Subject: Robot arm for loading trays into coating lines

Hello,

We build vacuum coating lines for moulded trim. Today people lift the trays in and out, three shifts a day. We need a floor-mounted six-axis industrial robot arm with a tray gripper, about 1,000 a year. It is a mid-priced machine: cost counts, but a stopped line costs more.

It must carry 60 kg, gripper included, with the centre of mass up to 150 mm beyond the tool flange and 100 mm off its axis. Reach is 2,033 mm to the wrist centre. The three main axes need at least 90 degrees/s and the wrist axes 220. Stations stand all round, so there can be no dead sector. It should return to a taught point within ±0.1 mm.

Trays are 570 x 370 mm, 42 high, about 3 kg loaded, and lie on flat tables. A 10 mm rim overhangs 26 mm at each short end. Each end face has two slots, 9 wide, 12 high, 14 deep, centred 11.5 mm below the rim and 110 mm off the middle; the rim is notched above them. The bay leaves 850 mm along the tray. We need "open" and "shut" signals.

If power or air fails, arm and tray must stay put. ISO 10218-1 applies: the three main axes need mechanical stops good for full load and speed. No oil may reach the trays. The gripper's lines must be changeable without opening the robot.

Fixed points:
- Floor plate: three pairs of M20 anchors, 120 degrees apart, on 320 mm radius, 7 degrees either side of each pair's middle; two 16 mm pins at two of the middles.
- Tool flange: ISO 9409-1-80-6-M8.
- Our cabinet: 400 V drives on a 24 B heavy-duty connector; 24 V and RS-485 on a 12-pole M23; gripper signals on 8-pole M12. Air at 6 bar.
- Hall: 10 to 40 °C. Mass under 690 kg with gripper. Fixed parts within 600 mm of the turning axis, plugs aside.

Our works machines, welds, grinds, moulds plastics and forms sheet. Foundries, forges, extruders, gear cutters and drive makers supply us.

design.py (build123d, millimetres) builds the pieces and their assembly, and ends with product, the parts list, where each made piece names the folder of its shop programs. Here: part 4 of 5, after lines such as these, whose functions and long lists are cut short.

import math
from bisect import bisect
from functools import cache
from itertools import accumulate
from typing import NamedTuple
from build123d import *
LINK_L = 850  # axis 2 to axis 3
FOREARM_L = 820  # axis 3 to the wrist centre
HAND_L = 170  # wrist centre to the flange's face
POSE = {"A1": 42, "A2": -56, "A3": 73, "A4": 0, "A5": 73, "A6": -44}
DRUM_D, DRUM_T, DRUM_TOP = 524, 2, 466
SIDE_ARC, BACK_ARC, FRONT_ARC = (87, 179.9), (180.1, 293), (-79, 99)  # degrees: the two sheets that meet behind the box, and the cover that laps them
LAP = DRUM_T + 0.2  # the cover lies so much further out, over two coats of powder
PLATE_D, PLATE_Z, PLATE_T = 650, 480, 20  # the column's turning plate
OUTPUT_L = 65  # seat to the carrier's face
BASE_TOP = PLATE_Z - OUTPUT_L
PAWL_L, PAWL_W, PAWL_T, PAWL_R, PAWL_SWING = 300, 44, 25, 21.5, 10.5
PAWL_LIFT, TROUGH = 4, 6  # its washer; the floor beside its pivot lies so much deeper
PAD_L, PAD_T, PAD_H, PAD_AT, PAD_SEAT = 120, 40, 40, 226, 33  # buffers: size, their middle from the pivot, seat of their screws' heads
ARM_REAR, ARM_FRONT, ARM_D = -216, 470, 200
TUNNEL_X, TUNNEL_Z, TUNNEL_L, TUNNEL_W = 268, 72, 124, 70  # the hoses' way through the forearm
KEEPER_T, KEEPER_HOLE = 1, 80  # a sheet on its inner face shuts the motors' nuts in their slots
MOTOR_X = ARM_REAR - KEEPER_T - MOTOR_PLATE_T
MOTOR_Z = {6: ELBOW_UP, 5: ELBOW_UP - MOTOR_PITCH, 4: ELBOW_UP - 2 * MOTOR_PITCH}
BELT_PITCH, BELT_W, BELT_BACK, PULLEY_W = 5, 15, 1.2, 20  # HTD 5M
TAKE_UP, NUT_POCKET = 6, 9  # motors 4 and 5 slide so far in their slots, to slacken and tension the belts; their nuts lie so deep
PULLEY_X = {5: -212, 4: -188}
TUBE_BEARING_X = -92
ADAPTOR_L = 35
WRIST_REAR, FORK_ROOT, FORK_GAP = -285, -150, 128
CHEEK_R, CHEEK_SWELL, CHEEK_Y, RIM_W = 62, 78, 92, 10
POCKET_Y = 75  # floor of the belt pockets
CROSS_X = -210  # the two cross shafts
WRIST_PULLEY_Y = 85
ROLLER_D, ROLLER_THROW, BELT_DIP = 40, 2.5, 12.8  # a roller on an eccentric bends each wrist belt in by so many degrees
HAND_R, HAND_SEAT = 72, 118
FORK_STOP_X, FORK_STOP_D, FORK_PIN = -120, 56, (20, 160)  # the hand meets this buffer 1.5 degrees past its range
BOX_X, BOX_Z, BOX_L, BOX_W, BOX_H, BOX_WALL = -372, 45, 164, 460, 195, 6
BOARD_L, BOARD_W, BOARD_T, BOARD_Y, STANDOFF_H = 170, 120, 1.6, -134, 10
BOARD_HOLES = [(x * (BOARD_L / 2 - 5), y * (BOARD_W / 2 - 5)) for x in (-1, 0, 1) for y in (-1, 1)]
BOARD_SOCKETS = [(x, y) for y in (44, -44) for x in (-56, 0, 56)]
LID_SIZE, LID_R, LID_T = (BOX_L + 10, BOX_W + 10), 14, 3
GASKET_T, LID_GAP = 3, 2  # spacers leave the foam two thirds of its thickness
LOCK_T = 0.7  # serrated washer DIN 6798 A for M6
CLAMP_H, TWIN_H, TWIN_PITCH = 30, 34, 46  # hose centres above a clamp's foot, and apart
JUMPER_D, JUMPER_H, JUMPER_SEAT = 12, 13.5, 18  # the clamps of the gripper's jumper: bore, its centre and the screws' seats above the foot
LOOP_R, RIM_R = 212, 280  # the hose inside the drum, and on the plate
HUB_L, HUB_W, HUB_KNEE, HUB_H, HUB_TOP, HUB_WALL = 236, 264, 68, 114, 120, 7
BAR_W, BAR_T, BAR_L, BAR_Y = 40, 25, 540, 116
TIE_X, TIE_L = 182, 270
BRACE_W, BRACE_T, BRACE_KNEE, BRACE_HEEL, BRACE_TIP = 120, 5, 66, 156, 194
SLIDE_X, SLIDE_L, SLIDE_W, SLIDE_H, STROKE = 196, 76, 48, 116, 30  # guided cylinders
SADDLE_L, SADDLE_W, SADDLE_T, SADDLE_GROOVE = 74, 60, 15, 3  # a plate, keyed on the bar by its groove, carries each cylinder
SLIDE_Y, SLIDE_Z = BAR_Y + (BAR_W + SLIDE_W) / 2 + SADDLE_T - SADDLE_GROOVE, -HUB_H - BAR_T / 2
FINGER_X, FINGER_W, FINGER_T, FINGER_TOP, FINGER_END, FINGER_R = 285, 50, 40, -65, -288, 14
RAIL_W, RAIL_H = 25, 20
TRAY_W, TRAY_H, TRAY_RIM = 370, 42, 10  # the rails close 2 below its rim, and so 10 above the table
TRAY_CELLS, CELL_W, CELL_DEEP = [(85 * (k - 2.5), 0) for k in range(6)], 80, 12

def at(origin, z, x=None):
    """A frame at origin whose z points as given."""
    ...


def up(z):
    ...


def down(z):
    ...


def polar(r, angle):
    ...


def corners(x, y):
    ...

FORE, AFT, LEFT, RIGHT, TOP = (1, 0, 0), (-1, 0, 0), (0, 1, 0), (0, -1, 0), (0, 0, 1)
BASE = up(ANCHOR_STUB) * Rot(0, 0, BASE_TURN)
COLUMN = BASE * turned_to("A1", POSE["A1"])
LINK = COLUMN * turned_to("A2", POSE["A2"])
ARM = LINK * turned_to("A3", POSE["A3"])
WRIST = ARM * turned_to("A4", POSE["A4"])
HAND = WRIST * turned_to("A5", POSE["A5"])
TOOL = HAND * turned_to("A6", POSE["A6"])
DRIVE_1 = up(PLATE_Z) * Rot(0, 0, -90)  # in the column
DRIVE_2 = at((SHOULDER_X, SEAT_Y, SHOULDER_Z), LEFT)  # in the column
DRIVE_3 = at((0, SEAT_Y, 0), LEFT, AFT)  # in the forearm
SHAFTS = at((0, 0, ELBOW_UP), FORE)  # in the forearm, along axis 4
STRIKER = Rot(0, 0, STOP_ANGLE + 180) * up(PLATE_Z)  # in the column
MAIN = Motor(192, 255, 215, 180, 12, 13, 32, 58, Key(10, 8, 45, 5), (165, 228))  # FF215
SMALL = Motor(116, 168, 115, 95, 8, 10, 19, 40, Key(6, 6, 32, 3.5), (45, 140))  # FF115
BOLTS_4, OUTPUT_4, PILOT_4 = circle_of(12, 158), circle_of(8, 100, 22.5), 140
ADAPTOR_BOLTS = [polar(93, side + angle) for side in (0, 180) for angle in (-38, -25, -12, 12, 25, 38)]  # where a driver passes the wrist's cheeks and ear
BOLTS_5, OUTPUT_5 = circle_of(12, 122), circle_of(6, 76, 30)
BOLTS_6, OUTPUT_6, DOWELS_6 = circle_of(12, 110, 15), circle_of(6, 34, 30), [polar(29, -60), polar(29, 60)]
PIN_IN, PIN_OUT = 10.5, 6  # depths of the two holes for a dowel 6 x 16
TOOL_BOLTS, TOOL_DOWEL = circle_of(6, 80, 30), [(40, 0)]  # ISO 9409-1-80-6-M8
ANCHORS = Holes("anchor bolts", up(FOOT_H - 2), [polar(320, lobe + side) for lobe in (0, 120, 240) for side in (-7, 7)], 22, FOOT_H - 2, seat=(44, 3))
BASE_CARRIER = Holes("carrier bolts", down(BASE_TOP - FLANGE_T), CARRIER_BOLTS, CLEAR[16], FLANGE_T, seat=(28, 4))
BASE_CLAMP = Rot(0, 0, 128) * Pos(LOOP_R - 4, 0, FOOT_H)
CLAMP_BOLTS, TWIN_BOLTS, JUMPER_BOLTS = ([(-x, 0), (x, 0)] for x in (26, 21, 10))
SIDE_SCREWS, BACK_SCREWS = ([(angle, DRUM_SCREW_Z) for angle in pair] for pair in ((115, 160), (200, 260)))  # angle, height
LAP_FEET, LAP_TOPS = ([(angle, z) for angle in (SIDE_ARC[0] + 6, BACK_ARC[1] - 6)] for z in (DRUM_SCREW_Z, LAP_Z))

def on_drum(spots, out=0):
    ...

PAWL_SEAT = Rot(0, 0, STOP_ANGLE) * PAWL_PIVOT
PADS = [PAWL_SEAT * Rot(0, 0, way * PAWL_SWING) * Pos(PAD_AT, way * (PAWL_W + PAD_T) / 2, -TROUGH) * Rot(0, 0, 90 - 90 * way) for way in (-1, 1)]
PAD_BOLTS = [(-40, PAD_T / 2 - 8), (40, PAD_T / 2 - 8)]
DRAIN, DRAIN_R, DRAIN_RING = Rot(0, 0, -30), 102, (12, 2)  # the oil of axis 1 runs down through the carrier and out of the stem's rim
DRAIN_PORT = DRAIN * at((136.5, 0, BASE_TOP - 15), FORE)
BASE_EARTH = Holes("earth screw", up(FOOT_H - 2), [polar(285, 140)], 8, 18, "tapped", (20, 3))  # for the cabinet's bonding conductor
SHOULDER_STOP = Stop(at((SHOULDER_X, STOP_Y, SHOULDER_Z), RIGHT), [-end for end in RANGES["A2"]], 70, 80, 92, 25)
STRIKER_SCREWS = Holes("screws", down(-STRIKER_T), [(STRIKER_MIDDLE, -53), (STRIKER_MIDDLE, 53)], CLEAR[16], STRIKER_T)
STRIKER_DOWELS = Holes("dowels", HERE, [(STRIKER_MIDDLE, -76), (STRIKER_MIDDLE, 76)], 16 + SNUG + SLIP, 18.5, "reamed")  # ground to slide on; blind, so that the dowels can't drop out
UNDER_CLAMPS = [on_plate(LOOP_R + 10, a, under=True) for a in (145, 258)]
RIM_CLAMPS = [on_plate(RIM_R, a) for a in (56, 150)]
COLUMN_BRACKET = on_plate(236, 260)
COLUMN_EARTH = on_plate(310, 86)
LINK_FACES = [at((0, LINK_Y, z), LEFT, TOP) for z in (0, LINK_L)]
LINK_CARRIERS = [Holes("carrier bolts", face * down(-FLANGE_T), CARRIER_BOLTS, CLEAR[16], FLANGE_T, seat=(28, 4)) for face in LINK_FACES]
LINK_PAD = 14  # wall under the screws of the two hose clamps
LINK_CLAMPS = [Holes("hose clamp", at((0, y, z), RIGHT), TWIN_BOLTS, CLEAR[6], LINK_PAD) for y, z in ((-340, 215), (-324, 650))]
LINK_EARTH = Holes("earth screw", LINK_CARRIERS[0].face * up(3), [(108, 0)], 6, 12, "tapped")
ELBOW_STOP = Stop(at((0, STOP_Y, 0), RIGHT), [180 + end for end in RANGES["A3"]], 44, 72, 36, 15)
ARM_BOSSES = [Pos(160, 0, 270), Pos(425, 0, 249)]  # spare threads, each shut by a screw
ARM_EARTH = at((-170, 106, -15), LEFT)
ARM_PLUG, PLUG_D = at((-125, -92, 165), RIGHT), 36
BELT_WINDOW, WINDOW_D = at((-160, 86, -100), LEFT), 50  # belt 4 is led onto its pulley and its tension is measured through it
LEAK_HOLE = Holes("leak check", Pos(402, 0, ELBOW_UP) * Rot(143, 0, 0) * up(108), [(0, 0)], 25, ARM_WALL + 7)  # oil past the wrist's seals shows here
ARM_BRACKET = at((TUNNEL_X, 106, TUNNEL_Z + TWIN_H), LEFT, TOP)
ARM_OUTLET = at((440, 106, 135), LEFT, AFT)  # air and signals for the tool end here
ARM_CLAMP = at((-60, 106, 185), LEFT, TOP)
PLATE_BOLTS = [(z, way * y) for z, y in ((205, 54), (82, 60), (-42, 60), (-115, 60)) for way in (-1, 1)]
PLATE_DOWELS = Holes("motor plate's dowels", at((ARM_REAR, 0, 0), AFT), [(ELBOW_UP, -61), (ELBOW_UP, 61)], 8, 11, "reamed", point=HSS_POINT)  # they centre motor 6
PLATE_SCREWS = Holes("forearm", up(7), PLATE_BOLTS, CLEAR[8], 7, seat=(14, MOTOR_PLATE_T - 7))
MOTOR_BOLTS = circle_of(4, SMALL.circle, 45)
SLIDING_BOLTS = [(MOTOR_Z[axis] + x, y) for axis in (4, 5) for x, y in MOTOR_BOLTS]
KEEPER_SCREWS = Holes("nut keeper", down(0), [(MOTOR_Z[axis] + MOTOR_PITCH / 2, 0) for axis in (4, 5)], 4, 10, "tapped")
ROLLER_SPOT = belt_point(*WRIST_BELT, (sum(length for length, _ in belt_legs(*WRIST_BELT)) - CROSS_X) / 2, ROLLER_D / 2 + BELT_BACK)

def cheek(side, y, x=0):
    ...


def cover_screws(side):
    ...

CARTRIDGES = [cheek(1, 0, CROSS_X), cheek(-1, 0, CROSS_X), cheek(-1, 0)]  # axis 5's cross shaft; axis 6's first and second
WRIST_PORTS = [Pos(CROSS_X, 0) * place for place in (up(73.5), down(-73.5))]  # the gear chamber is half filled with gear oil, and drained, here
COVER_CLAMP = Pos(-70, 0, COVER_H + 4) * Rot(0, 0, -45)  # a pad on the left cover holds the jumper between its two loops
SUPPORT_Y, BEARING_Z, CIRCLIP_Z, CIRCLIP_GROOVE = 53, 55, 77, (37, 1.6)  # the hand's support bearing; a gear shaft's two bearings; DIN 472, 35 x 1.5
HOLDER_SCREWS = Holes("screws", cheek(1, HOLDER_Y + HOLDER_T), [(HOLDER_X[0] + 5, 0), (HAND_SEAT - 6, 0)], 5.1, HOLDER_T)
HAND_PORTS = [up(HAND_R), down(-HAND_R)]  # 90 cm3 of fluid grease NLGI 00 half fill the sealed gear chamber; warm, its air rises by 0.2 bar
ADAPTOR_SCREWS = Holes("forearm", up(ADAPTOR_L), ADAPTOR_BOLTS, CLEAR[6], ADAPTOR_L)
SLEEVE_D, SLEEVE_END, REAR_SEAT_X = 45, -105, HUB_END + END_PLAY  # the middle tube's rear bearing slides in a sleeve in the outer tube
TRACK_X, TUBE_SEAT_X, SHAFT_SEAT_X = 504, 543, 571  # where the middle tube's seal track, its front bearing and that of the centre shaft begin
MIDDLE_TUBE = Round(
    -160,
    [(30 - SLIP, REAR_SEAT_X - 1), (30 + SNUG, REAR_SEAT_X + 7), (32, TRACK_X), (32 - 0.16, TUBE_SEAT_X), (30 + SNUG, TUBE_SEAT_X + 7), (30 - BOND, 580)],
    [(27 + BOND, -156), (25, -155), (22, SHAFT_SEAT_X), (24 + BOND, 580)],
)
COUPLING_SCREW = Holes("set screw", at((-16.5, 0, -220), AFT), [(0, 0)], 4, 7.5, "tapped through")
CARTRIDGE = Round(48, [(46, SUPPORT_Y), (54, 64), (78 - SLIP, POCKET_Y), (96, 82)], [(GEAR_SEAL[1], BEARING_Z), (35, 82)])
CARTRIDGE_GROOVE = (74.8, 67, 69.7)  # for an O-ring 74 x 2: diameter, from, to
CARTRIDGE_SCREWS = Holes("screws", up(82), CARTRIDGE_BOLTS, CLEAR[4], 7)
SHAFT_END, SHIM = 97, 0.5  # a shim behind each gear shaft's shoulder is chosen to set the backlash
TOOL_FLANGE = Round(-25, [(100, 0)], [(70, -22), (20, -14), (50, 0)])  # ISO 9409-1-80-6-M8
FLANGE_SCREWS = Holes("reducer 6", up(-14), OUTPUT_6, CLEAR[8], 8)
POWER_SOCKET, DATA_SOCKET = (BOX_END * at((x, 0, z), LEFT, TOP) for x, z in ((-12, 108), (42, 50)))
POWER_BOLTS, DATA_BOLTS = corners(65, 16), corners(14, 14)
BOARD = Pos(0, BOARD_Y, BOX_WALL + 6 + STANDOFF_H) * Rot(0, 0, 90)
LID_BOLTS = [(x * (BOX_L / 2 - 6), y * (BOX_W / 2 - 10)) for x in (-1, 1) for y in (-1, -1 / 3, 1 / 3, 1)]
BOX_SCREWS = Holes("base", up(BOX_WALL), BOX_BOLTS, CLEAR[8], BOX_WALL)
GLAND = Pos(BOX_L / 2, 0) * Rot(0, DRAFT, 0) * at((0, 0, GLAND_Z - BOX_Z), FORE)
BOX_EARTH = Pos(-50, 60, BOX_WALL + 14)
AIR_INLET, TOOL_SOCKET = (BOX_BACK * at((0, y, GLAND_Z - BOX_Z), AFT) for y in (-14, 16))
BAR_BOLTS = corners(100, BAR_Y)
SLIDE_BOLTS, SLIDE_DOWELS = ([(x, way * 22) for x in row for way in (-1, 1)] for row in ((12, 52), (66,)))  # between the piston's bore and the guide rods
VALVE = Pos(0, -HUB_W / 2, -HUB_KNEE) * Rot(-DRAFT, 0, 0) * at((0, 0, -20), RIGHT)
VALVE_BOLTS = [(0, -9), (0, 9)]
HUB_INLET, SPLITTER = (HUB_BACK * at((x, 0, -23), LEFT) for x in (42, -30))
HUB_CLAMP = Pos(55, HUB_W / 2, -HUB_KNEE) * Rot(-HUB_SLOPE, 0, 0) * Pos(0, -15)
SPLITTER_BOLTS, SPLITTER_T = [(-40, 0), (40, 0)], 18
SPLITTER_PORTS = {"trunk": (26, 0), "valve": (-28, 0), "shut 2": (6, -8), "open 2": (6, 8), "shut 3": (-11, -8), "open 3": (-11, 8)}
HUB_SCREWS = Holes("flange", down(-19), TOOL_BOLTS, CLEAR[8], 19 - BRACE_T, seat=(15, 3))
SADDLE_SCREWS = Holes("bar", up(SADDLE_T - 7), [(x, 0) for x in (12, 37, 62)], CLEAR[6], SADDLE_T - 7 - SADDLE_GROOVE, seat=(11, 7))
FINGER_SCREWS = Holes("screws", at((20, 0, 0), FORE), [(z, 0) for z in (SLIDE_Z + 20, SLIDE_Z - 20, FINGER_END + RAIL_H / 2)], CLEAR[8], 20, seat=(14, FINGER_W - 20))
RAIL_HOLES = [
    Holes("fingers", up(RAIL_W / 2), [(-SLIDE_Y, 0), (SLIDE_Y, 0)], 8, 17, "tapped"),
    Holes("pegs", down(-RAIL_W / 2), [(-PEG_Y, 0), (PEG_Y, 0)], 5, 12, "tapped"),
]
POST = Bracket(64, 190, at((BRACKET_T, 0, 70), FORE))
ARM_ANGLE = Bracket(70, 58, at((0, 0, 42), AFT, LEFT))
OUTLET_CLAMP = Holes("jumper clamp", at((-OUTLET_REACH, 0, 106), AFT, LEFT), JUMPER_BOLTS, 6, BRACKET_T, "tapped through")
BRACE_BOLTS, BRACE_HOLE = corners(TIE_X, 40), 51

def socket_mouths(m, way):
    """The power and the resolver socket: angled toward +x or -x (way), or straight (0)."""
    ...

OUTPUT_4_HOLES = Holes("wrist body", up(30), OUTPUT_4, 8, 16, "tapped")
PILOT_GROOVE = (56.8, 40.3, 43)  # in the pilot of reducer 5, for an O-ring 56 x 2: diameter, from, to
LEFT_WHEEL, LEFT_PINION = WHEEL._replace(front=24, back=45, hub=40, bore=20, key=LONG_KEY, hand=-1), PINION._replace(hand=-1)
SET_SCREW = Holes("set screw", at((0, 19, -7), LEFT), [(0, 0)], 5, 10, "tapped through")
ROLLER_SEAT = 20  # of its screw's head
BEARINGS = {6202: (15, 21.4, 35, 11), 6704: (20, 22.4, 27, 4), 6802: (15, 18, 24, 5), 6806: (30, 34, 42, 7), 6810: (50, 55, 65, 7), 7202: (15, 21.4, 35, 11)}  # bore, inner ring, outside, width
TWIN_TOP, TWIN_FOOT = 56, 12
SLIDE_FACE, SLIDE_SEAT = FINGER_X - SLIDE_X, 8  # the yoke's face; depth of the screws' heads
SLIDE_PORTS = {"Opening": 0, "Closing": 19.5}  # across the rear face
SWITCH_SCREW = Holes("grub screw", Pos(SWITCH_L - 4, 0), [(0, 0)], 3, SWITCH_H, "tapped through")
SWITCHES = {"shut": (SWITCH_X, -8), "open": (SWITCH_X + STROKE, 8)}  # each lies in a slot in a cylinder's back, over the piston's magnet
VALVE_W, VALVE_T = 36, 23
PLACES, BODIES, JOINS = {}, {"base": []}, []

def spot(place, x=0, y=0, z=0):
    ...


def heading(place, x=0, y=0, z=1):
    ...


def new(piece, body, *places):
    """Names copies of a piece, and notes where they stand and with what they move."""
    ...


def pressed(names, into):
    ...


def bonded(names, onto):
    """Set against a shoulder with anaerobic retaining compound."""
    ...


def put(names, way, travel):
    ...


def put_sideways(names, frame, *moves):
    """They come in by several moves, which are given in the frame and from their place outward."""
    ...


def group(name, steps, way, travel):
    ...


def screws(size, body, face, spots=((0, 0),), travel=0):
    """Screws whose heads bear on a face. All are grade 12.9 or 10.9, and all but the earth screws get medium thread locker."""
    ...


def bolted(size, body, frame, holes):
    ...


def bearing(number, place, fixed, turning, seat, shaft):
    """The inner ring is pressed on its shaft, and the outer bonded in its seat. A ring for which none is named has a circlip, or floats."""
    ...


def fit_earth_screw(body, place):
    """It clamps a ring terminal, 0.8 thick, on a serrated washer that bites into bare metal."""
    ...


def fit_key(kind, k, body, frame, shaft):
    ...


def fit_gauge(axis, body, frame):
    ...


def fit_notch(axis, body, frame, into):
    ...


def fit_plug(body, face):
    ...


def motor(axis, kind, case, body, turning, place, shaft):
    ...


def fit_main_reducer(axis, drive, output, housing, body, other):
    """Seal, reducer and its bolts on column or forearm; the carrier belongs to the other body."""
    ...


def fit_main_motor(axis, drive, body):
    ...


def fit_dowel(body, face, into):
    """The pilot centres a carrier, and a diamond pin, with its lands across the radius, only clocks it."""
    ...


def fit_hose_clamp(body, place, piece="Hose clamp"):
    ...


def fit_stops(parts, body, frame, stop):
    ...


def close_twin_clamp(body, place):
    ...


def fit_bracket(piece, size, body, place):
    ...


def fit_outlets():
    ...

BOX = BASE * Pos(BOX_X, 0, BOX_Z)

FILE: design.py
def build_base():
    board, pivot = BOX * BOARD, BASE * PAWL_SEAT
    box = [
        {"put": new("Connector box", "base", BOX)},
        put(new("Hose gland", "base", BOX * GLAND), BOX * GLAND, 20),
        put(new("Gland nut", "base", BOX * GLAND * up(-BOX_WALL)), BOX * GLAND * down(0), 12),
        *fit_earth_screw("base", BOX * BOX_EARTH),
        put(new("Motor socket", "base", BOX * POWER_SOCKET), BOX * POWER_SOCKET, 15),
        screws("M4x10", "base", BOX * POWER_SOCKET * up(5), POWER_BOLTS),
        put(new("Data socket", "base", BOX * DATA_SOCKET), BOX * DATA_SOCKET, 15),
        screws("M4x10", "base", BOX * DATA_SOCKET * up(5), DATA_BOLTS),
        *[put(new(piece, "base", BOX * place), BOX * place, 15) for piece, place in (("Air union", AIR_INLET), ("Tool socket", TOOL_SOCKET))],
        put(new("Standoff", "base", *[board * Pos(x, y, -STANDOFF_H) for x, y in BOARD_HOLES]), BOX, 10),
        put(new("Resolver board", "base", board), BOX, BOX_H),
        screws("M3x6", "base", board * up(BOARD_T), BOARD_HOLES),
    ]
    return [
        {"put": new("Base", "base", BASE)},
        put(new("Pawl washer", "base", pivot), pivot, 40),
        put(new("Stop pawl", "pawl", pivot * Rot(0, 0, -PAWL_SWING) * up(PAWL_LIFT)), pivot, 60),
        put(pressed(new("Pawl pin", "base", pivot), "Base-1"), pivot, 70),
        put(new("Base buffer", "base", *[BASE * p for p in PADS]), pivot, 60),
        *[screws("M6x50", "base", BASE * p * up(PAD_SEAT), PAD_BOLTS) for p in PADS],
        fit_notch("A1", "base", BASE, "Base-1"),
        fit_plug("base", BASE * DRAIN_PORT),
        put(new("Drain O-ring", "base", BASE * DRAIN * Pos(DRAIN_R, 0, BASE_TOP)), BASE, 10),
        fit_dowel("base", BASE * up(BASE_TOP), "Base-1"),
        *group("box", box, BASE, 450),
        bolted("M8x20", "base", BOX, BOX_SCREWS),
    ]


def build_column():
    striker = COLUMN * STRIKER
    steps = [
        {"put": new("Column", "column", COLUMN)},
        *fit_main_reducer(1, COLUMN * DRIVE_1, BASE * up(PLATE_Z), "Column-1", "column", "base"),
        *fit_main_reducer(2, COLUMN * DRIVE_2, LINK * LINK_FACES[0] * up(OUTPUT_L), "Column-1", "column", "link"),
        put(pressed(new("Dowel 16x40", "column", *[striker * p * down(22) for p in STRIKER_DOWELS.places]), "Column-1"), striker * down(0), 40),
        put(new("Stop striker", "column", striker), striker * down(0), 30),
        bolted("M16x50", "column", striker, STRIKER_SCREWS),
        *[fit_gauge(axis, "column", COLUMN) for axis in ("A1", "A2")],
        *fit_hose_clamp("column", COLUMN * RIM_CLAMPS[0]),
        *fit_hose_clamp("column", COLUMN * RIM_CLAMPS[1], "Small clamp"),
        *fit_stops(["Shoulder buffer", "Buffer face"], "column", COLUMN, SHOULDER_STOP),
        *fit_bracket("Hose post", POST, "column", COLUMN * COLUMN_BRACKET),
        *fit_earth_screw("column", COLUMN * COLUMN_EARTH),
    ]
    return [
        *group("column", steps, BASE, 100),
        bolted("M16x50", "base", BASE, BASE_CARRIER),
        *fit_main_motor(1, COLUMN * DRIVE_1, "column"),
        *fit_main_motor(2, COLUMN * DRIVE_2, "column"),
    ]


def build_link():
    steps = [{"put": new("Link arm", "link", LINK)}, *[fit_dowel("link", LINK * face, "Link arm-1") for face in LINK_FACES]]
    for name, holes, mouth in zip(("low clamp", "high clamp"), LINK_CLAMPS, (20, LINK_L)):
        place = LINK * holes.face * down(-LINK_PAD)
        steps.append({"group": name, "steps": [{"put": new("Twin clamp", "link", place)}, close_twin_clamp("link", place)]})
        steps.append(put_sideways([f"@{name}"], LINK, (0, 20, 0), (0, 0, mouth - holes.face.position.Z), (0, -150, 0)))
        steps.append(bolted("M6x25", "link", LINK, holes))
    steps += fit_earth_screw("link", LINK * LINK_EARTH.places[0]) + [fit_notch(axis, "link", LINK, "Link arm-1") for axis in ("A2", "A3")]
    return [*group("link", steps, LINK * LINK_CARRIERS[0].face, 250), bolted("M16x50", "link", LINK, LINK_CARRIERS[0])]


def build_forearm():
    steps = [
        {"put": new("Forearm", "forearm", ARM)},
        *fit_main_reducer(3, ARM * DRIVE_3, LINK * LINK_FACES[1] * up(OUTPUT_L), "Forearm-1", "forearm", "link"),
        *fit_stops(["Elbow buffer"], "forearm", ARM, ELBOW_STOP),
        fit_gauge("A3", "forearm", ARM),
        *[screws("M8x10", "forearm", ARM * p) for p in ARM_BOSSES],
        put(pressed(new("Inspection plug", "forearm", ARM * ARM_PLUG), "Forearm-1"), ARM * ARM_PLUG, 15),
        put(pressed(new("Leak plug", "forearm", ARM * LEAK_HOLE.face), "Forearm-1"), ARM * LEAK_HOLE.face, 15),
        *fit_bracket("Hose bracket", ARM_ANGLE, "forearm", ARM * ARM_BRACKET),
        put(new("Plain twin clamp", "forearm", ARM * ARM_CLAMP), ARM * ARM_CLAMP, 20),
        screws("M6x65", "forearm", ARM * ARM_CLAMP * up(TWIN_TOP)),
        *fit_earth_screw("forearm", ARM * ARM_EARTH),
        *fit_outlets(),
    ]
    return [
        *group("forearm", steps, ARM * DRIVE_3, 60),
        bolted("M16x50", "link", LINK, LINK_CARRIERS[1]),
        *fit_main_motor(3, ARM * DRIVE_3 * Rot(0, 0, 180), "forearm"),
    ]


FORWARD = ARM * SHAFTS
BACKWARD = FORWARD * down(0)


def build_shafts():
    """Reducer 4 on its adaptor, and the two inner shafts, each with a bearing at both ends and a mitre gear."""
    adaptor, track = FORWARD * up(ARM_FRONT), FORWARD * up(SHAFT_SEAT_X + BEARINGS[6802][3])
    seat, apex = adaptor * up(ADAPTOR_L), FORWARD * down(FOREARM_L + CROSS_X)
    unit = new("Reducer 4 case", "forearm", seat) + new("Reducer 4 output", "wrist", seat) + new("Reducer 4 input", "input 4", seat)
    return [
        {"put": new("Wrist adaptor", "forearm", adaptor)},
        fit_notch("A4", "forearm", ARM, "Wrist adaptor-1"),
        put(unit, FORWARD, 60),
        screws("M6x25", "forearm", seat * up(14), BOLTS_4),
        put(pressed(new("Tube seal", "wrist", seat * up(4.5)), "Reducer 4 output-1"), BACKWARD, 70),
        put(bearing(6806, FORWARD * up(TUBE_SEAT_X), "wrist", "middle tube", "Reducer 4 output-1", "Middle tube-1"), FORWARD, 20),
        put(new("Middle tube", "middle tube", FORWARD), BACKWARD, 140),
        put(bearing(6806, FORWARD * up(REAR_SEAT_X), "outer tube", "middle tube", None, "Middle tube-1"), BACKWARD, 50),
        *[fit_key("middle tube", n, "middle tube", FORWARD, "Middle tube-1") for n in (0, 1)],
        put(bonded(new("Mitre wheel", "middle tube", apex), "Middle tube-1"), FORWARD, 40),
        put(bearing(6802, FORWARD * up(SHAFT_SEAT_X), "middle tube", "centre shaft", "Middle tube-1", "Centre shaft-1"), FORWARD, 20),
        put(new("Centre shaft", "centre shaft", FORWARD), BACKWARD, 780),
        put(bearing(6704, FORWARD * up(MIDDLE_TUBE.start), "middle tube", "centre shaft", "Middle tube-1", None), BACKWARD, 40),
        put(pressed(new("Seal track", "centre shaft", track), "Centre shaft-1"), FORWARD, 30),
        put(pressed(new("Centre seal", "middle tube", track * up(0.5)), "Middle tube-1"), FORWARD, 30),
        *[fit_key("centre shaft", n, "centre shaft", FORWARD, "Centre shaft-1") for n in (0, 1)],
        put(bonded(new("Mitre pinion", "centre shaft", apex), "Centre shaft-1"), FORWARD, 30),
        put(new("Wrist O-ring", "wrist", seat * OUTPUT_4_HOLES.face * down(0)), FORWARD, 70),
    ]


def fit_wrist():
    """The wrist is built on the bench. Its shafts only plug into their drives, so that twelve screws free it as one."""
    face = FORWARD * up(ARM_FRONT) * ADAPTOR_SCREWS.face
    steps = [
        put(bearing(6810, FORWARD * up(TUBE_BEARING_X), "forearm", "outer tube", "Forearm-1", "Outer tube-1"), BACKWARD, 140),
        put(new("Snap ring", "forearm", FORWARD * down(TUBE_BEARING_X)), BACKWARD, 140),
        put(new("Outer tube", "outer tube", FORWARD), FORWARD, 680),
        put(bonded(new("Bearing sleeve", "outer tube", FORWARD), "Outer tube-1"), BACKWARD, 120),
        put(pressed(new("Tube pulley", "outer tube", FORWARD * up(PULLEY_X[4])), "Outer tube-1"), BACKWARD, 60),
        *group("wrist", build_shafts() + build_wrist(), FORWARD, 700),
    ]
    for way in (1, -1):
        row = new("Screw M6x50", "forearm", *[face * Pos(x, y) for x, y in ADAPTOR_BOLTS if way * x > 0])
        steps.append(put_sideways(row, face, (0, 0, 55), (way * 250, 0, 0)))
    return steps


def fit_hub():
    """Motor 6 carries the coupling, and on it the hub that drives the middle tube."""
    wheel, screw = FORWARD * up(PULLEY_X[5]), FORWARD * COUPLING_SCREW.face
    steps = [
        {"put": new("Pulley hub", "middle tube", FORWARD)},
        put(pressed(new("Hub pulley", "middle tube", wheel), "Pulley hub-1"), BACKWARD, 25),  # shrunk on, it holds 150 N m
        put(bearing(6806, wheel, "middle tube", "centre shaft", "Pulley hub-1", "Coupling-1"), BACKWARD, 10),
        put(new("Coupling", "centre shaft", FORWARD), BACKWARD, 50),
    ]
    return [*group("hub", steps, FORWARD, 50), put(new("Short set screw", "centre shaft", screw * up(-2)), screw, 12)]


def belt_plane(axis):
    return ARM * at((PULLEY_X[axis], 0, MOTOR_Z[axis]), FORE)


def fit_wrist_motor(axis):
    shaft = ARM * at((MOTOR_X, 0, MOTOR_Z[axis]), AFT)
    flange = shaft * up(SMALL.flange)
    if axis == 6:
        aside = [{"put": motor(axis, "Wrist", "Top motor case", "forearm", "centre shaft", shaft * Rot(0, 0, 90), shaft)}, *fit_hub()]
    else:
        wheel = belt_plane(axis)
        unit = motor(axis, "Wrist", "Wrist motor case", "forearm", f"rotor {axis}", shaft * Rot(0, 0, 180), shaft)
        aside = [{"put": unit}, put(bonded(new(f"Motor pulley {axis}", f"rotor {axis}", wheel), unit[-1]), wheel, 70)]
        aside.append(put(new("Set screw", f"rotor {axis}", wheel * SET_SCREW.face * up(-1.5)), wheel * SET_SCREW.face, 12))
    return [
        *group(f"motor {axis}", aside, shaft, 100),
        put(new("Small washer", "forearm", *[flange * Pos(*bolt) for bolt in MOTOR_BOLTS]), shaft, SMALL.length),
        screws("M8x25", "forearm", flange * up(1.6), MOTOR_BOLTS, SMALL.length + 30),
    ]

def build_wrist_motors():
    """Motors 6 and 5 go on their plate at the bench, where belt 5 is slipped on and tensioned in view. As they are plugged in, cones lead first the middle tube
    and then the centre shaft home; hand and flange are rocked in turn until each key's round nose finds its way, and two dowels take the plate.
    Belt 4 hangs on the outer tube's pulley; motor 4 enters it at the top of its slots."""
    plate = ARM * PLATE_DOWELS.face * up(KEEPER_T)
    belts = {axis: {"put": new(f"Motor belt {axis}", "forearm", belt_plane(axis) * up(PULLEY_W / 2)), "in_place": "wound"} for axis in (4, 5)}
    bench = [
        {"put": new("Motor plate", "forearm", plate)},
        put(new("Motor nut", "forearm", *[plate * Pos(*bolt) * down(NUT_POCKET) for bolt in SLIDING_BOLTS]), FORWARD, 15),
        put(new("Nut keeper", "forearm", plate * up(-KEEPER_T)), FORWARD, 15),
        screws("M4x10", "forearm", plate * down(-KEEPER_T), KEEPER_SCREWS.spots),
        *fit_wrist_motor(6),
        *fit_wrist_motor(5),
        belts[5],
    ]
    return [
        belts[4],
        put(pressed(new("Dowel 8x20", "forearm", *[ARM * p * up(-PLATE_DOWELS.depth) for p in PLATE_DOWELS.places]), "Forearm-1"), plate, 15),
        *group("wrist drive", bench, plate, 100),
        screws("M8x25", "forearm", plate * PLATE_SCREWS.face, PLATE_BOLTS, SMALL.length + 40),
        *fit_wrist_motor(4),
        put(pressed(new("Window plug", "forearm", ARM * BELT_WINDOW), "Forearm-1"), ARM * BELT_WINDOW, 15),
    ]


def fit_cartridge(k, body, kind, piece, gear, size):
    """A cross shaft with its bearings, seals and mitre gear goes in as one. The bearings stand back to back, and the pulley's end screw clamps their inner rings."""
    place = WRIST * CARTRIDGES[k]
    pivot = CARTRIDGES[k] is CARTRIDGES[-1]
    (housing,), (shaft,) = new("Pivot cartridge" if pivot else "Cartridge", "wrist", place), new(piece, body, place)
    if pivot:  # the hand's support bearing is pressed on at the bench; its outer ring then slides into the hand
        outside = bearing(6810, HAND * cheek(-1, SUPPORT_Y), "hand", "wrist", "Hand-1", housing)
    else:
        outside = new("Cartridge O-ring", "wrist", place * up(CARTRIDGE_GROOVE[1] + 0.5))
    steps = [
        {"put": [housing]},
        *[put(bearing(7202, place * face, "wrist", body, None, shaft), place, 30) for face in (up(BEARING_Z), down(CIRCLIP_Z))],
        put(new("Circlip", "wrist", place * up(CIRCLIP_Z)), place, 10),
        put(new("Shim", body, place * up(BEARING_Z - SHIM)), place * down(0), 10),
        put(pressed(new("Cartridge seal", "wrist", place * down(CARTRIDGE.start + 5)), housing), place * down(0), 20),
        put(outside, place * down(0), 25),
        put([shaft], place * down(0), 60),
        *[fit_key(kind, n, body, place, shaft) for n in (0, 1)],
        put(bonded(new(gear, body, place), shaft), place * down(0), 25),
    ]
    aside, entry = group(body, steps, place, 90)
    return [aside, {**entry, "lead": size.lead, "at": spot(place)}, bolted("M4x16", "wrist", place, CARTRIDGE_SCREWS)]


def build_wrist():
    axis, seat = HAND * at((0, 0, 0), FORE) * Rot(0, 0, -POSE["A5"]), HAND * at((HAND_SEAT, 0, 0), FORE)
    unit = new("Reducer 6 case", "hand", seat) + new("Reducer 6 output", "tool", TOOL * down(HAND_L - HAND_SEAT)) + new("Reducer 6 input", "hand shaft", axis * up(HAND_SEAT))
    (shaft,), flange = new("Pinion shaft", "hand shaft", axis), TOOL * down(0)
    dowels = new("Dowel 6x16", "tool", *[flange * Pos(*pin, TOOL_FLANGE.inside[0][1] - PIN_IN) for pin in DOWELS_6])
    hand = [
        {"put": new("Hand", "hand", HAND)},
        put(pressed(new("Cartridge seal", "hand", axis * down(CARTRIDGE.start + 5)), "Hand-1"), axis, 80),
        {"group": "hand shaft", "steps": [
            {"put": [shaft]},
            put(new("Shim", "hand shaft", axis * up(BEARING_Z - SHIM)), axis, 50),
            *[put(bearing(6202, axis * up(BEARING_Z + n * BEARINGS[6202][3]), "hand", "hand shaft", None, shaft), axis, 50) for n in (0, 1)],
            *[fit_key("pinion shaft", n, "hand shaft", axis, shaft) for n in (0, 1)],
        ]},
        put(["@hand shaft"], axis, 110),
        put(new("Circlip", "hand", axis * up(CIRCLIP_Z)), axis, 50),
        put_sideways(bonded(new("Mitre pinion", "hand shaft", axis), shaft), HAND, (-17, 0, 0), (0, -100, 0)),
        *group("reducer 6", [{"put": unit}, put(pressed(dowels, "Reducer 6 output-1"), axis, 15)], axis, 50),
        screws("M5x20", "hand", seat * up(10), BOLTS_6),
        put(pressed(new("Hand seal", "hand", HAND * cheek(-1, 0) * down(SUPPORT_Y - 1)), "Hand-1"), HAND * cheek(-1, 0), 25),
        fit_notch("A5", "hand", HAND, "Hand-1"),
        *[fit_plug("hand", HAND * port) for port in HAND_PORTS],
    ]
    inward, stop = at((0, POCKET_Y, 0), RIGHT), WRIST * cheek(-1, 0, FORK_STOP_X)
    unit = new("Reducer 5 case", "wrist", WRIST * inward) + new("Reducer 5 output", "hand", HAND * inward) + new("Reducer 5 input", "input 5", WRIST * inward)
    steps = [
        put(new("Wrist body", "wrist", WRIST), FORWARD, 80),
        screws("M8x30", "wrist", WRIST * at((WRIST_REAR + 17, 0, 0), FORE), OUTPUT_4),
        put(pressed(new("Sealing cap", "wrist", WRIST * at((FORK_ROOT - 1, 0, 0), FORE)), "Wrist body-1"), FORWARD, 250),
        *[fit_plug("wrist", WRIST * port) for port in WRIST_PORTS],
        put(pressed(new("Wrist buffer", "wrist", stop), "Stop pin-1"), FORWARD, 230),
        put(pressed(new("Stop pin", "wrist", stop * up(-FORK_PIN[1] / 2)), "Wrist body-1"), stop, 180),
        *group("hand", hand, axis, 170),
        *group("reducer 5", [{"put": unit}, put(new("Pilot O-ring", "hand", HAND * inward * up(PILOT_GROOVE[1] + 0.5)), HAND * inward, 10)], WRIST * cheek(1, 0), 70),
        screws("M8x55", "hand", HAND * cheek(1, POCKET_Y), OUTPUT_5),
        screws("M5x20", "wrist", WRIST * cheek(1, POCKET_Y + 9), BOLTS_5),
        *fit_cartridge(0, "cross shaft 5", "wheel shaft", "Wheel shaft", "Left-hand mitre wheel", LEFT_WHEEL),
        *fit_cartridge(1, "cross shaft 6", "pinion shaft", "Pinion shaft", "Left-hand mitre pinion", LEFT_PINION),
        *fit_cartridge(2, "pivot shaft 6", "pinion shaft", "Pinion shaft", "Left-hand mitre pinion", LEFT_PINION),
    ]
    for side, cover, roller, bodies in ((1, "Left cover", "roller 5", ("cross shaft 5", "input 5")), (-1, "Right cover", "roller 6", ("cross shaft 6", "pivot shaft 6"))):
        for body, x in zip(bodies, (CROSS_X, 0)):
            place = WRIST * cheek(side, 0, x)
            steps += [
                put(new("Wrist pulley", body, place * up(WRIST_PULLEY_Y)), place, 30),
                put(new("End washer", body, place * up(SHAFT_END + 0.5)), place, 12),
                screws("M6x12", body, place * up(SHAFT_END + 2.1)),
            ]
        face, floor = WRIST * cheek(side, CHEEK_Y), WRIST * cheek(side, POCKET_Y, CROSS_X) * Pos(*ROLLER_SPOT)
        steps += [
            # The endless belt goes on slack, together with the second pulley
            {"put": new("Wrist belt", "wrist", WRIST * cheek(side, WRIST_PULLEY_Y + PULLEY_W / 2, CROSS_X)), "in_place": "wound"},
            put(new("Roller eccentric", "wrist", floor) + new("Roller", roller, floor), floor, 35),
            screws("M8x30", "wrist", floor * Pos(ROLLER_THROW, 0, ROLLER_SEAT)),
            put(new(cover, "wrist", face), face, 30),  # on a film of liquid sealant, which is not drawn
            bolted("M4x16", "wrist", face, cover_screws(side)),
        ]
    return steps + [
        put(new("Tool flange", "tool", flange), axis, 10),
        bolted("M8x20", "tool", flange, FLANGE_SCREWS),
        fit_notch("A6", "tool", TOOL, "Tool flange-1"),
        put(new("Gauge holder", "hand", HAND), HAND * HOLDER_SCREWS.face, 10),
        bolted("M5x16", "hand", HAND, HOLDER_SCREWS),
        fit_gauge("A6", "hand", HAND),
        *[fit_gauge(name, "wrist", WRIST) for name in ("A4", "A5")],
    ]


JAWS = {"right jaw": TOOL, "left jaw": TOOL * Rot(0, 0, 180)}


def build_gripper():
    below = TOOL * down(0)
    steps = [
        {"put": new("Gripper hub", "tool", TOOL)},
        put(new("Pilot ring", "tool", TOOL), TOOL, 20),
        put(pressed(new("Dowel 8x20", "tool", TOOL * Pos(*TOOL_DOWEL[0], -13)), "Gripper hub-1"), TOOL, 20),
        put(new("Valve", "tool", TOOL * VALVE), TOOL * VALVE, 20),
        screws("M4x30", "tool", TOOL * VALVE * up(VALVE_T), VALVE_BOLTS),
        put(new("Distributor", "tool", TOOL * SPLITTER), TOOL * SPLITTER, 20),
        screws("M4x16", "tool", TOOL * SPLITTER * up(9), SPLITTER_BOLTS),
        put(new("Air union", "tool", TOOL * HUB_INLET), TOOL * HUB_INLET, 15),
        put(new("Gripper bar", "tool", *[jaw * Pos(0, BAR_Y, SLIDE_Z) for jaw in JAWS.values()]), below, 20),
        screws("M8x40", "tool", TOOL * down(-HUB_H - BAR_T), BAR_BOLTS),
        put(new("Gripper tie", "tool", *[jaw * Pos(TIE_X, 0, BAR_W / 2 - HUB_H) * Rot(0, 0, 90) for jaw in JAWS.values()]), TOOL, 20),
        screws("M8x40", "tool", TOOL * down(-HUB_H - BAR_T), corners(TIE_X, BAR_Y)),
        put(new("Gripper brace", "tool", TOOL), TOOL, 90),
        screws("M8x20", "tool", TOOL * up(BAR_W - HUB_H + BRACE_T), BRACE_BOLTS),
    ]
    for body, jaw in JAWS.items():
        outward = jaw * at((0, 0, 0), FORE)
        for way in (-1, 1):
            place = jaw * Pos(SLIDE_X, way * SLIDE_Y, SLIDE_Z)
            side, finger = place * cheek(way, SLIDE_W / 2), jaw * Pos(FINGER_X, way * SLIDE_Y)
            saddle, place = side * up(-SLIDE_W - SADDLE_T), place * Rot(180 * (body == "left jaw"), 0, 0)  # all four have their slots to the back
            (plate,) = new("Cylinder plate", "tool", saddle)
            pins = [saddle * Pos(*pin, SADDLE_T - PIN_IN) for pin in SLIDE_DOWELS]
            steps += [
                put([plate], side, 15),
                bolted("M6x16", "tool", saddle, SADDLE_SCREWS),
                put(pressed(new("Dowel 6x16", "tool", pins[0]) + new("Diamond pin 6x16", "tool", pins[1]), plate), side, 15),  # its lands lie across the line of the two
                put(new("Cylinder body", "tool", place) + new("Cylinder yoke", body, place), side, 20),
                screws("M6x50", "tool", side * up(-SLIDE_SEAT), SLIDE_BOLTS),
                put(new("Finger", body, finger), outward, 20),
                screws("M8x30", body, finger * FINGER_SCREWS.face, FINGER_SCREWS.spots[:2]),
            ]
        rail = jaw * at((FINGER_X - RAIL_W / 2, 0, FINGER_END + RAIL_H / 2), FORE, LEFT)
        steps += [put(new("Jaw rail", body, rail), below, 30), screws("M8x35", body, rail * up(RAIL_W / 2 + 20), RAIL_HOLES[0].spots)]
        steps.append(put(new("Peg", body, *[rail * p for p in RAIL_HOLES[1].places]), rail * down(0), 12))
    for k in (2, 3):  # one cylinder of each jaw tells whether it is open or shut; each switch jams itself in its slot with a grub screw
        place = PLACES["Cylinder body"][k - 1]
        pair = [place * cheek(1, SLIDE_W / 2) * Pos(*slot) for slot in SWITCHES.values()]
        steps.append(put(new("Cylinder switch", "tool", *pair), place * at((0, 0, 0), AFT), 70))
        steps.append(put(new("Switch screw", "tool", *[switch * SWITCH_SCREW.face for switch in pair]), pair[0], 10))
    return [*group("gripper", steps, below, 20), bolted("M8x30", "tool", TOOL, HUB_SCREWS)]


def clamp_jumper():
    steps = []
    for body, place in (("forearm", ARM * ARM_OUTLET * OUTLET_CLAMP.face), ("wrist", PLACES["Left cover"][0] * COVER_CLAMP), ("tool", TOOL * HUB_CLAMP)):
        steps += [put(new("Jumper clamp", body, place), place, 20), screws("M6x25", body, place * up(JUMPER_SEAT), JUMPER_BOLTS)]
    return steps


def load_tray():
    below, tray = TOOL * down(0), TOOL * up(FINGER_END + RAIL_H)
    load = new("Workpiece", "tray", *[tray * Pos(x, y, TRAY_RIM - CELL_DEEP) for x, y in TRAY_CELLS])
    JOINS.extend([name, "Tray-1", "rests"] for name in load)
    return [
        {"group": "tray", "steps": [{"put": new("Tray", "tray", tray)}, put(load, tray, 20)]},
        {**put(["@tray"], below, 2 * TRAY_H), "aside": {name: [STROKE * v for v in heading(jaw, *FORE)] for body, jaw in JAWS.items() for name in BODIES[body]}},
    ]


def close_drum():
    """The cable loop is laid and clamped in the open. Then the drum's three sheets go round it from the sides."""
    steps = [step for body, place in (("base", BASE * BASE_CLAMP), *[("column", COLUMN * p) for p in UNDER_CLAMPS]) for step in fit_hose_clamp(body, place)]
    for piece, way, top, row in zip(("Drum side", "Drum"), (LEFT, RIGHT), on_drum(LAP_TOPS), (SIDE_SCREWS, BACK_SCREWS)):
        nut = BASE * top * down(-DRUM_T)
        sheet = [{"put": new(piece, "base", BASE)}, put(pressed(new("Clinch nut", "base", nut), f"{piece}-1"), nut, 5)]
        steps += [*group(piece.lower(), sheet, BASE * at((0, 0, 0), way), 400), *[screws("M6x12", "base", BASE * p) for p in on_drum(row)]]
    steps.append(put(new("Drum cover", "base", BASE), BASE * Rot(0, 0, sum(FRONT_ARC) / 2) * at((0, 0, 0), FORE), 300))
    for size, spots in (("M6x16", LAP_FEET), ("M5x6", LAP_TOPS)):
        steps += [put(new(f"Button screw {size}", "base", BASE * p), BASE * p, 20) for p in on_drum(spots, LAP)]
    earth = BASE * BASE_EARTH.places[0]
    return [*steps, put(new("Large lock washer", "base", earth), BASE, 10), screws("M8x16", "base", earth * up(0.8))]


def build_robot():
    """It is built on an open stand, as carrier 1 is bolted from under the base. It is lifted by the column's pads, and anchored on site."""
    rim, anchors = BOX * up(BOX_H), [BASE * p for p in ANCHORS.places]
    steps = build_base() + build_column() + build_link() + build_forearm() + fit_wrist() + build_wrist_motors() + close_drum()
    steps += [
        put(new("Lid gasket", "base", rim), BASE, 20),
        put(new("Lid spacer", "base", *[rim * Pos(*bolt) for bolt in LID_BOLTS]), BASE, 10),
        put(new("Box lid", "base", rim * up(LID_GAP)), BASE, 20),
        screws("M5x14", "base", rim * up(LID_GAP + LID_T), LID_BOLTS),
    ]
    for k in range(3):
        for piece, z in (("Anchor washer", 0), ("Anchor bolt", 3)):
            pair = new(piece, "base", *[place * up(z) for place in anchors[2 * k:2 * k + 2]])
            steps.append(put_sideways(pair, BASE, (0, 0, 60), (*polar(400, 120 * k), 0)))
    return steps + build_gripper() + clamp_jumper() + load_tray()


# ================================================================ wiring
# The cabinet, which is left out, holds the drives, their breakers, the brake outputs, the contactors and the stop button's circuit.
# It limits each motor's current, and stops the robot when a thermistor runs hot.
# Motor socket: 3 x 400 V from one drive for each axis, by one screened cable a motor. Poles 1 to 9 bear 40 A: motors 1 to 3 take 15 A,
#   and 38 A at their peak. Poles 10 to 18 give motors 4 to 6 their 4 A, 13 A at the peak; poles 19 to 30 give each brake 24 V 1 A.
# Data socket: 24 V 0.8 A and RS-485 to the resolver board, which makes 5 V and 3.3 V; resolver and thermistor of motor k go to its Jk.
# Earth: each motor has its own core, from the socket's leading earth contact to that of its M23 plug, which is the third place.
#   The base has a screw for the cabinet's bonding conductor; one wire goes to the box,
#   and one from screw to screw over column, link arm and forearm, so that no earth passes through a bearing.
# Screens: those of the motor cables are clamped all round, in the M23 shells and in the motor socket's frame. Those of the resolver cables and
#   the data lead end on the last pin of J1 to J7, which the board's plated holes and brass standoffs tie to the earthed box.
# Tool: air at 6 bar, and 24 V for the valve and four switches, enter at the back of the box and run with the signals to two outlets behind the wrist.
#   A jumper, plugged at both ends as it is a wear part, takes them over axes 4 to 6 to the gripper's air union and distributor, pin for pin.
#   At rest the valve holds the jaws shut, and its check valve keeps them so if the air fails.
CABINET_NETS = ("+24V", "GND", "BUS_A", "BUS_B", "SCREEN")
SIGNAL_COLOURS = ("white", "brown", "green", "yellow", "grey", "pink", "blue", "red")
PHASES = (("U", "1", "black"), ("V", "2", "grey"), ("W", "6", "brown"))  # net, pin of the M23 servo plug (5 + PE), colour
BRAKE = (("BRAKE", "4", "white 0.75 mm2"), ("BRAKE_0V", "5", "blue 0.75 mm2"))
TOOL_NETS = ("TOOL_24V", "VALVE", "TOOL_0V", "SHUT_2", "OPEN_2", "SHUT_3", "OPEN_3")
MOTORS = {1: ("Main motor case", 1), 2: ("Main motor case", 2), 3: ("Main motor case", 3), 4: ("Wrist motor case", 2), 5: ("Wrist motor case", 1), 6: ("Top motor case", 1)}
TRUNK, HOSE = "sleeve", "conduit 28"
BOARD_LEADS, SWITCH_LEADS = (370, 300, 235, 385, 335, 300), (275, 310, 200, 235)
BRANCHES = {"power": (545, 640, 390, 485, 360, 275), "signal": (580, 655, 435, 605, 480, 375)}  # from the last clamp to motors 1 to 6


def resolver_nets(axis):
    return "EXC_P", "EXC_N", f"SIN{axis}_P", f"SIN{axis}_N", f"COS{axis}_P", f"COS{axis}_N", f"TEMP{axis}", "GND", "SCREEN"


def plug(on, by, place, **more):
    return {"on": on, "by": by, "at": spot(place), "out": heading(place), **more}


def power_cores(axis, amps):
    phases = [[f"{net}_{axis}", str(3 * axis - 2 + n), pin, colour, amps] for n, (net, pin, colour) in enumerate(PHASES)]
    brake = [[f"{net}_{axis}", str(17 + 2 * axis + n), pin, colour, 1] for n, (net, pin, colour) in enumerate(BRAKE)]
    return [*phases, ["PE", f"PE{axis}", "PE", "green-yellow", 0], *brake]


def signal_cores(nets, amps):
    """Pin for pin; a screen's drain wire has a pin of its own."""
    return [[net, str(n), str(n), *(("screen", 0) if net == "SCREEN" else (SIGNAL_COLOURS[n - 1], amps))] for n, net in enumerate(nets, 1)]


def air_union(k):
    return plug(f"Air union-{k}", "fitting", PLACES["Air union"][k - 1] * down(-9))


def splitter_port(name):
    return plug("Distributor-1", "M8 3", TOOL * SPLITTER * Pos(*SPLITTER_PORTS[name], SPLITTER_T + 4), keyed="by label")


def valve_port(way, height, by="fitting"):
    return plug("Valve-1", by, TOOL * VALVE * at((way * (VALVE_W / 2 if by == "fitting" else 15), height, 14), (way, 0, 0)))


def gripper_tie(way, y, z, d=4):
    return {"tie": f"Gripper tie-{1 if way > 0 else 2}", "at": spot(TOOL, way * (TIE_X - (BAR_T + d + 1) / 2), y, z), "along": heading(TOOL, *LEFT)}


def grip(piece, k, x=0, z=CLAMP_H):
    place = PLACES[piece][k - 1]
    return {"by": f"{piece}-{k}", "at": spot(place, x, 0, z), "along": heading(place, *LEFT)}


def led(frame, *points):
    return [spot(frame, *p) for p in points]


def round_axis(frame, *points):
    return led(frame, *[(*polar(r, angle), z) for r, angle, z in points])


def cable_set():
    ends = {"motors": plug("Connector box-1", "heavy-duty", BOX * POWER_SOCKET * down(-10), drawn="Motor socket-1", amps=40)}  # poles 1 to 9; the others bear 16 A
    cables = []
    for axis, (case, k) in MOTORS.items():
        size, d, amps = (4, 13.4, 15) if axis < 4 else (0.75, 8.1, 4)
        power, resolver = (PLACES[case][k - 1] * mouth for mouth in (socket_mouths(MAIN, -1) if axis < 4 else socket_mouths(SMALL, axis == 6)))
        ends[f"power {axis}"] = plug(f"{case}-{k}", "M23 6", power, keyed="by length and label")
        ends[f"signal {axis}"] = plug(f"{case}-{k}", "M17 9", resolver, keyed="by length and label")
        ends[f"J{axis}"] = {"board": "Resolver board-1", "ref": f"J{axis}", "keyed": "by label"}
        cables += [
            {"kind": f"6x{size} screened robot cable 600 V", "d": d, "from": "motors", "to": f"power {axis}", "cores": power_cores(axis, amps)},
            {"kind": "8x0.14 screened robot cable, twisted pairs", "d": 5.4, "from": f"J{axis}", "to": f"signal {axis}", "cores": signal_cores(resolver_nets(axis), 0.05)},
        ]

    for k, (name, way) in enumerate((("box", LEFT), ("column", RIGHT), ("link", FORE), ("arm", RIGHT)), 1):
        washer = PLACES["Lock washer"][k - 1]
        ends[f"{name} earth"] = plug(f"Lock washer-{k}", "ring M6", washer * at((0, 0, LOCK_T), way), row=heading(washer))
    chain = ["motors.PE8", "column earth.1", "link earth.1", "arm earth.1"]
    wires = [["PE", *pair, "4 mm2 flex green-yellow"] for pair in [("motors.PE7", "box earth.1"), *zip(chain, chain[1:])]]

    # One sleeve from the box round axis 1, in a standing loop between stem and drum, and up through the plate
    holds = {name: {**grip("Hose clamp", k), "after": f"Hose clamp-{k}"} for k, name in enumerate(("foot", "loop", "slot"), 2)}
    holds |= {"rim": grip("Hose clamp", 1), "back": grip("Small clamp", 1)}
    holds["gland"] = {"by": "Hose gland-1", "at": spot(BOX * GLAND), "along": heading(BOX * GLAND)}
    holds["fork"] = {"at": round_axis(COLUMN, (RIM_R, 172, 530))[0], "along": heading(COLUMN, *polar(1, 262), 0)}
    loop = [(218, 95, 56), (232, 50, 66), (232, 14, 114), (230, -4, 245), (230, 14, 380), (226, 50, 432), (222, 105, 438), (222, 150, 438)]
    runs = [
        {"cover": "ties", "via": ["motors", 305, *led(BOX, (-14, 90, 85), (10, 18, 68)), "gland"]},
        ["motors", 190, *led(BOX, (-40, 130, 60)), "box earth"],
        ["rim", 165, *round_axis(COLUMN, (308, 72, 524)), "column earth"],
        ["power arm", 290, *led(ARM, (-135, 140, 150), (-160, 122, 40)), "arm earth"],
        ["power low", 270, *led(LINK, (45, -270, 150), (45, -215, 185), (10, -185, 165)), "link earth"],
        *[[f"J{k}", BOARD_LEADS[k - 1], *led(BOX, (-y, BOARD_Y + x, 95), (-20, -40, 105), (15, -6, 68)), "gland"] for k, (x, y) in enumerate(BOARD_SOCKETS, 1)],
        {"cover": TRUNK, "via": [
            "gland", 255, *round_axis(BASE, (212, 171, 106), (205, 152, 80)), "foot", 1490, *round_axis(BASE, *loop), "loop",
            445, *round_axis(COLUMN, (228, 175, 440), (232, 200, 436), (230, 230, 438)), "slot",
            715, *led(COLUMN, (55, -212, 452), (145, -178, 495), (245, -115, 524), (300, 0, 522), (255, 140, 524)), "rim",
            460, *round_axis(COLUMN, (275, 90, 524), (272, 120, 524)), "back", 108, "fork"]},
    ]

    # Power and signals go on in a conduit each: into the link arm at axis 2, out at axis 3, and through the forearm's tunnel
    for line, way in (("power", -1), ("signal", 1)):
        side, free = way * TWIN_PITCH / 2, BRANCHES[line]
        names = [f"{line} {name}" for name in ("post", "low", "high", "tunnel", "arm")]
        holds.update({name: grip("Twin clamp", k, side * turn, TWIN_H) for k, (name, turn) in enumerate(zip(names, (1, -1, -1, 1)), 1)})
        post, low, high, tunnel, arm = names
        holds[arm] = grip("Plain twin clamp", 1, side, TWIN_H)
        far, rear = (m.sockets[way > 0] for m in (MAIN, SMALL))
        runs += [
            {"cover": HOSE, "via": [
                "fork", 445, *round_axis(COLUMN, (285, 200, 545 + side), (282, 232, 560 + side)), post,
                760 - side, *led(COLUMN, (120, -315, 575 + side), (265 - side, -345, 690 + side)), *led(LINK, (-side, -335, 10)), low,
                438, high,
                900 + side, *led(LINK, (-side, -300, 790), (55 - side, -355, 900 + side)), *led(ARM, (215 + side, -310 - side, 75), (TUNNEL_X + side, -120, TUNNEL_Z)), tunnel,
                500 + side, *led(ARM, (195 + side, 250 + side, 100), (80, 205 + side, 170 + side)), arm]},
            ["rim", free[0], *led(COLUMN, (20, 285, 590), (-105, 215, 560 + far)), f"{line} 1"],
            ["rim", free[1], *led(COLUMN, (40, 280, 620), (70, 90 + far, 800), (160, 40 + far, 915)), f"{line} 2"],
            [arm, free[2], *led(ARM, (-150, 160, 205 + side), (-225, far + 30, 185), (-165, far + 40, 118)), f"{line} 3"],
            *[[arm, free[axis - 1], *led(ARM, (-150 - rear / 2, 175, 150 + side), (MOTOR_X - rear, 235 - 25 * (axis - 4), MOTOR_Z[axis] + 55)), f"{line} {axis}"] for axis in (4, 5)],
            [arm, free[5], *led(ARM, (MOTOR_X - rear + 40, 150, 215)), f"{line} 6"],
        ]

    # The tool's hose and cable leave the conduit behind the tunnel
    for k, (name, holder) in enumerate((("in", "Connector box-1"), ("out", "Outlet bracket-1")), 1):
        ends[f"air {name}"] = air_union(k)
        ends[f"tool {name}"] = plug(holder, "M12 8", PLACES["Tool socket"][k - 1] * down(-9), drawn=f"Tool socket-{k}", fitted_in_place=True)  # soldered to its cups
    cables += [
        {"kind": "black PU hose 6x4", "d": 6, "from": "air in", "to": "air out"},
        {"kind": "8x0.14 robot cable", "d": 5.4, "from": "tool in", "to": "tool out", "cores": signal_cores(TOOL_NETS, 0.15)},
    ]
    for line in ("air", "tool"):
        runs += [[f"{line} in", 165, "gland"], ["signal tunnel", 230, *led(ARM, (310, 170, 95)), f"{line} out"]]
    return {"name": "Cable set", "after": "@motor 4", "ends": ends, "holds": holds, "runs": runs, "wires": wires, "cables": cables}


def data_lead():
    ends = {"socket": plug("Connector box-1", "M23 12", BOX * DATA_SOCKET * down(-10), drawn="Data socket-1"), "J7": {"board": "Resolver board-1", "ref": "J7"}}
    return {"name": "Data lead", "after": "@motor 4", "ends": ends, "runs": [["socket", 415, *led(BOX, (45, 120, 80), (45, 20, 150), (38, -55, 110)), "J7"]],
            "cables": [{"kind": "4x0.25 screened cable, twisted pairs", "d": 5, "from": "socket", "to": "J7", "cores": signal_cores(CABINET_NETS, 0.8)}]}

def gripper_lines():
    """Two hoses from the valve to each cylinder, which open and shut it; its supply; and the leads of valve and switches."""

    def line(name, ends, via, kind="black PU hose 4x2.5", tie=None, **more):
        cable = {"kind": kind, "d": 4, "from": via[0], "to": via[-1], **more}
        return {"name": name, "ends": dict(zip((via[0], via[-1]), ends)), "holds": {"tie": tie} if tie else {}, "runs": [via], "cables": [cable]}

    lines = []
    for k, (way, y) in enumerate(((1, -SLIDE_Y), (1, SLIDE_Y), (-1, SLIDE_Y), (-1, -SLIDE_Y)), 1):
        for (name, port), rise, shift in zip(SLIDE_PORTS.items(), (0, 18), (0, 12)):
            cylinder = plug(f"Cylinder body-{k}", "fitting", PLACES["Cylinder body"][k - 1] * at((0, port, 0), AFT))
            if y < 0:
                lines.append(line(f"{name} hose {k}", (valve_port(way, rise - 14), cylinder), ["valve", 183, "cylinder"]))
            else:
                via = ["valve", 204 - shift, *led(TOOL, (way * 125, -143, rise - 96)), "tie", 282 + 2 * shift, *led(TOOL, (way * 156, 140 + shift, rise - 104)), "cylinder"]
                lines.append(line(f"{name} hose {k}", (valve_port(way, rise - 5), cylinder), via, tie=gripper_tie(way, -66 - shift, rise - 104)))
    via = ["valve", 195, *led(TOOL, (125, -148, -72)), "tie", 290, *led(TOOL, (150, -30, -108), (110, 10, -130), (60, 60, -110)), "inlet"]
    lines.append(line("Air supply", (valve_port(1, 24), air_union(3)), via, "black PU hose 6x4", gripper_tie(1, -90, -78, 6), d=6))
    via = ["valve", 190, *led(TOOL, (-125, -148, -72)), "tie", 430, *led(TOOL, (-160, 110, -76), (-135, 205, -80), (-85, 225, -88)), "distributor"]
    cores = [["VALVE", "1", "4", "black", 0.1], ["TOOL_0V", "2", "3", "blue", 0.1]]
    lines.append(line("Valve lead", (valve_port(-1, 42, "lead"), splitter_port("valve")), via, "2x0.25 cable", gripper_tie(-1, -90, -77), cores=cores))
    for n, (k, state) in enumerate([(k, state) for k in (2, 3) for state in SWITCHES], 1):
        switch = plug(f"Cylinder switch-{n}", "lead", PLACES["Cylinder switch"][n - 1] * Pos(2, 0) * Rot(0, -55, 0))
        cores = [["TOOL_24V", "1", "1", "brown", 0.02], ["TOOL_0V", "3", "3", "blue", 0.02], [f"{state.upper()}_{k}", "4", "4", "black", 0.01]]
        lines.append(line(f"Switch lead {n}", (switch, splitter_port(f"{state} {k}")), ["switch", SWITCH_LEADS[n - 1], "distributor"], "3x0.14 cable", d=2.9, cores=cores))
    return lines
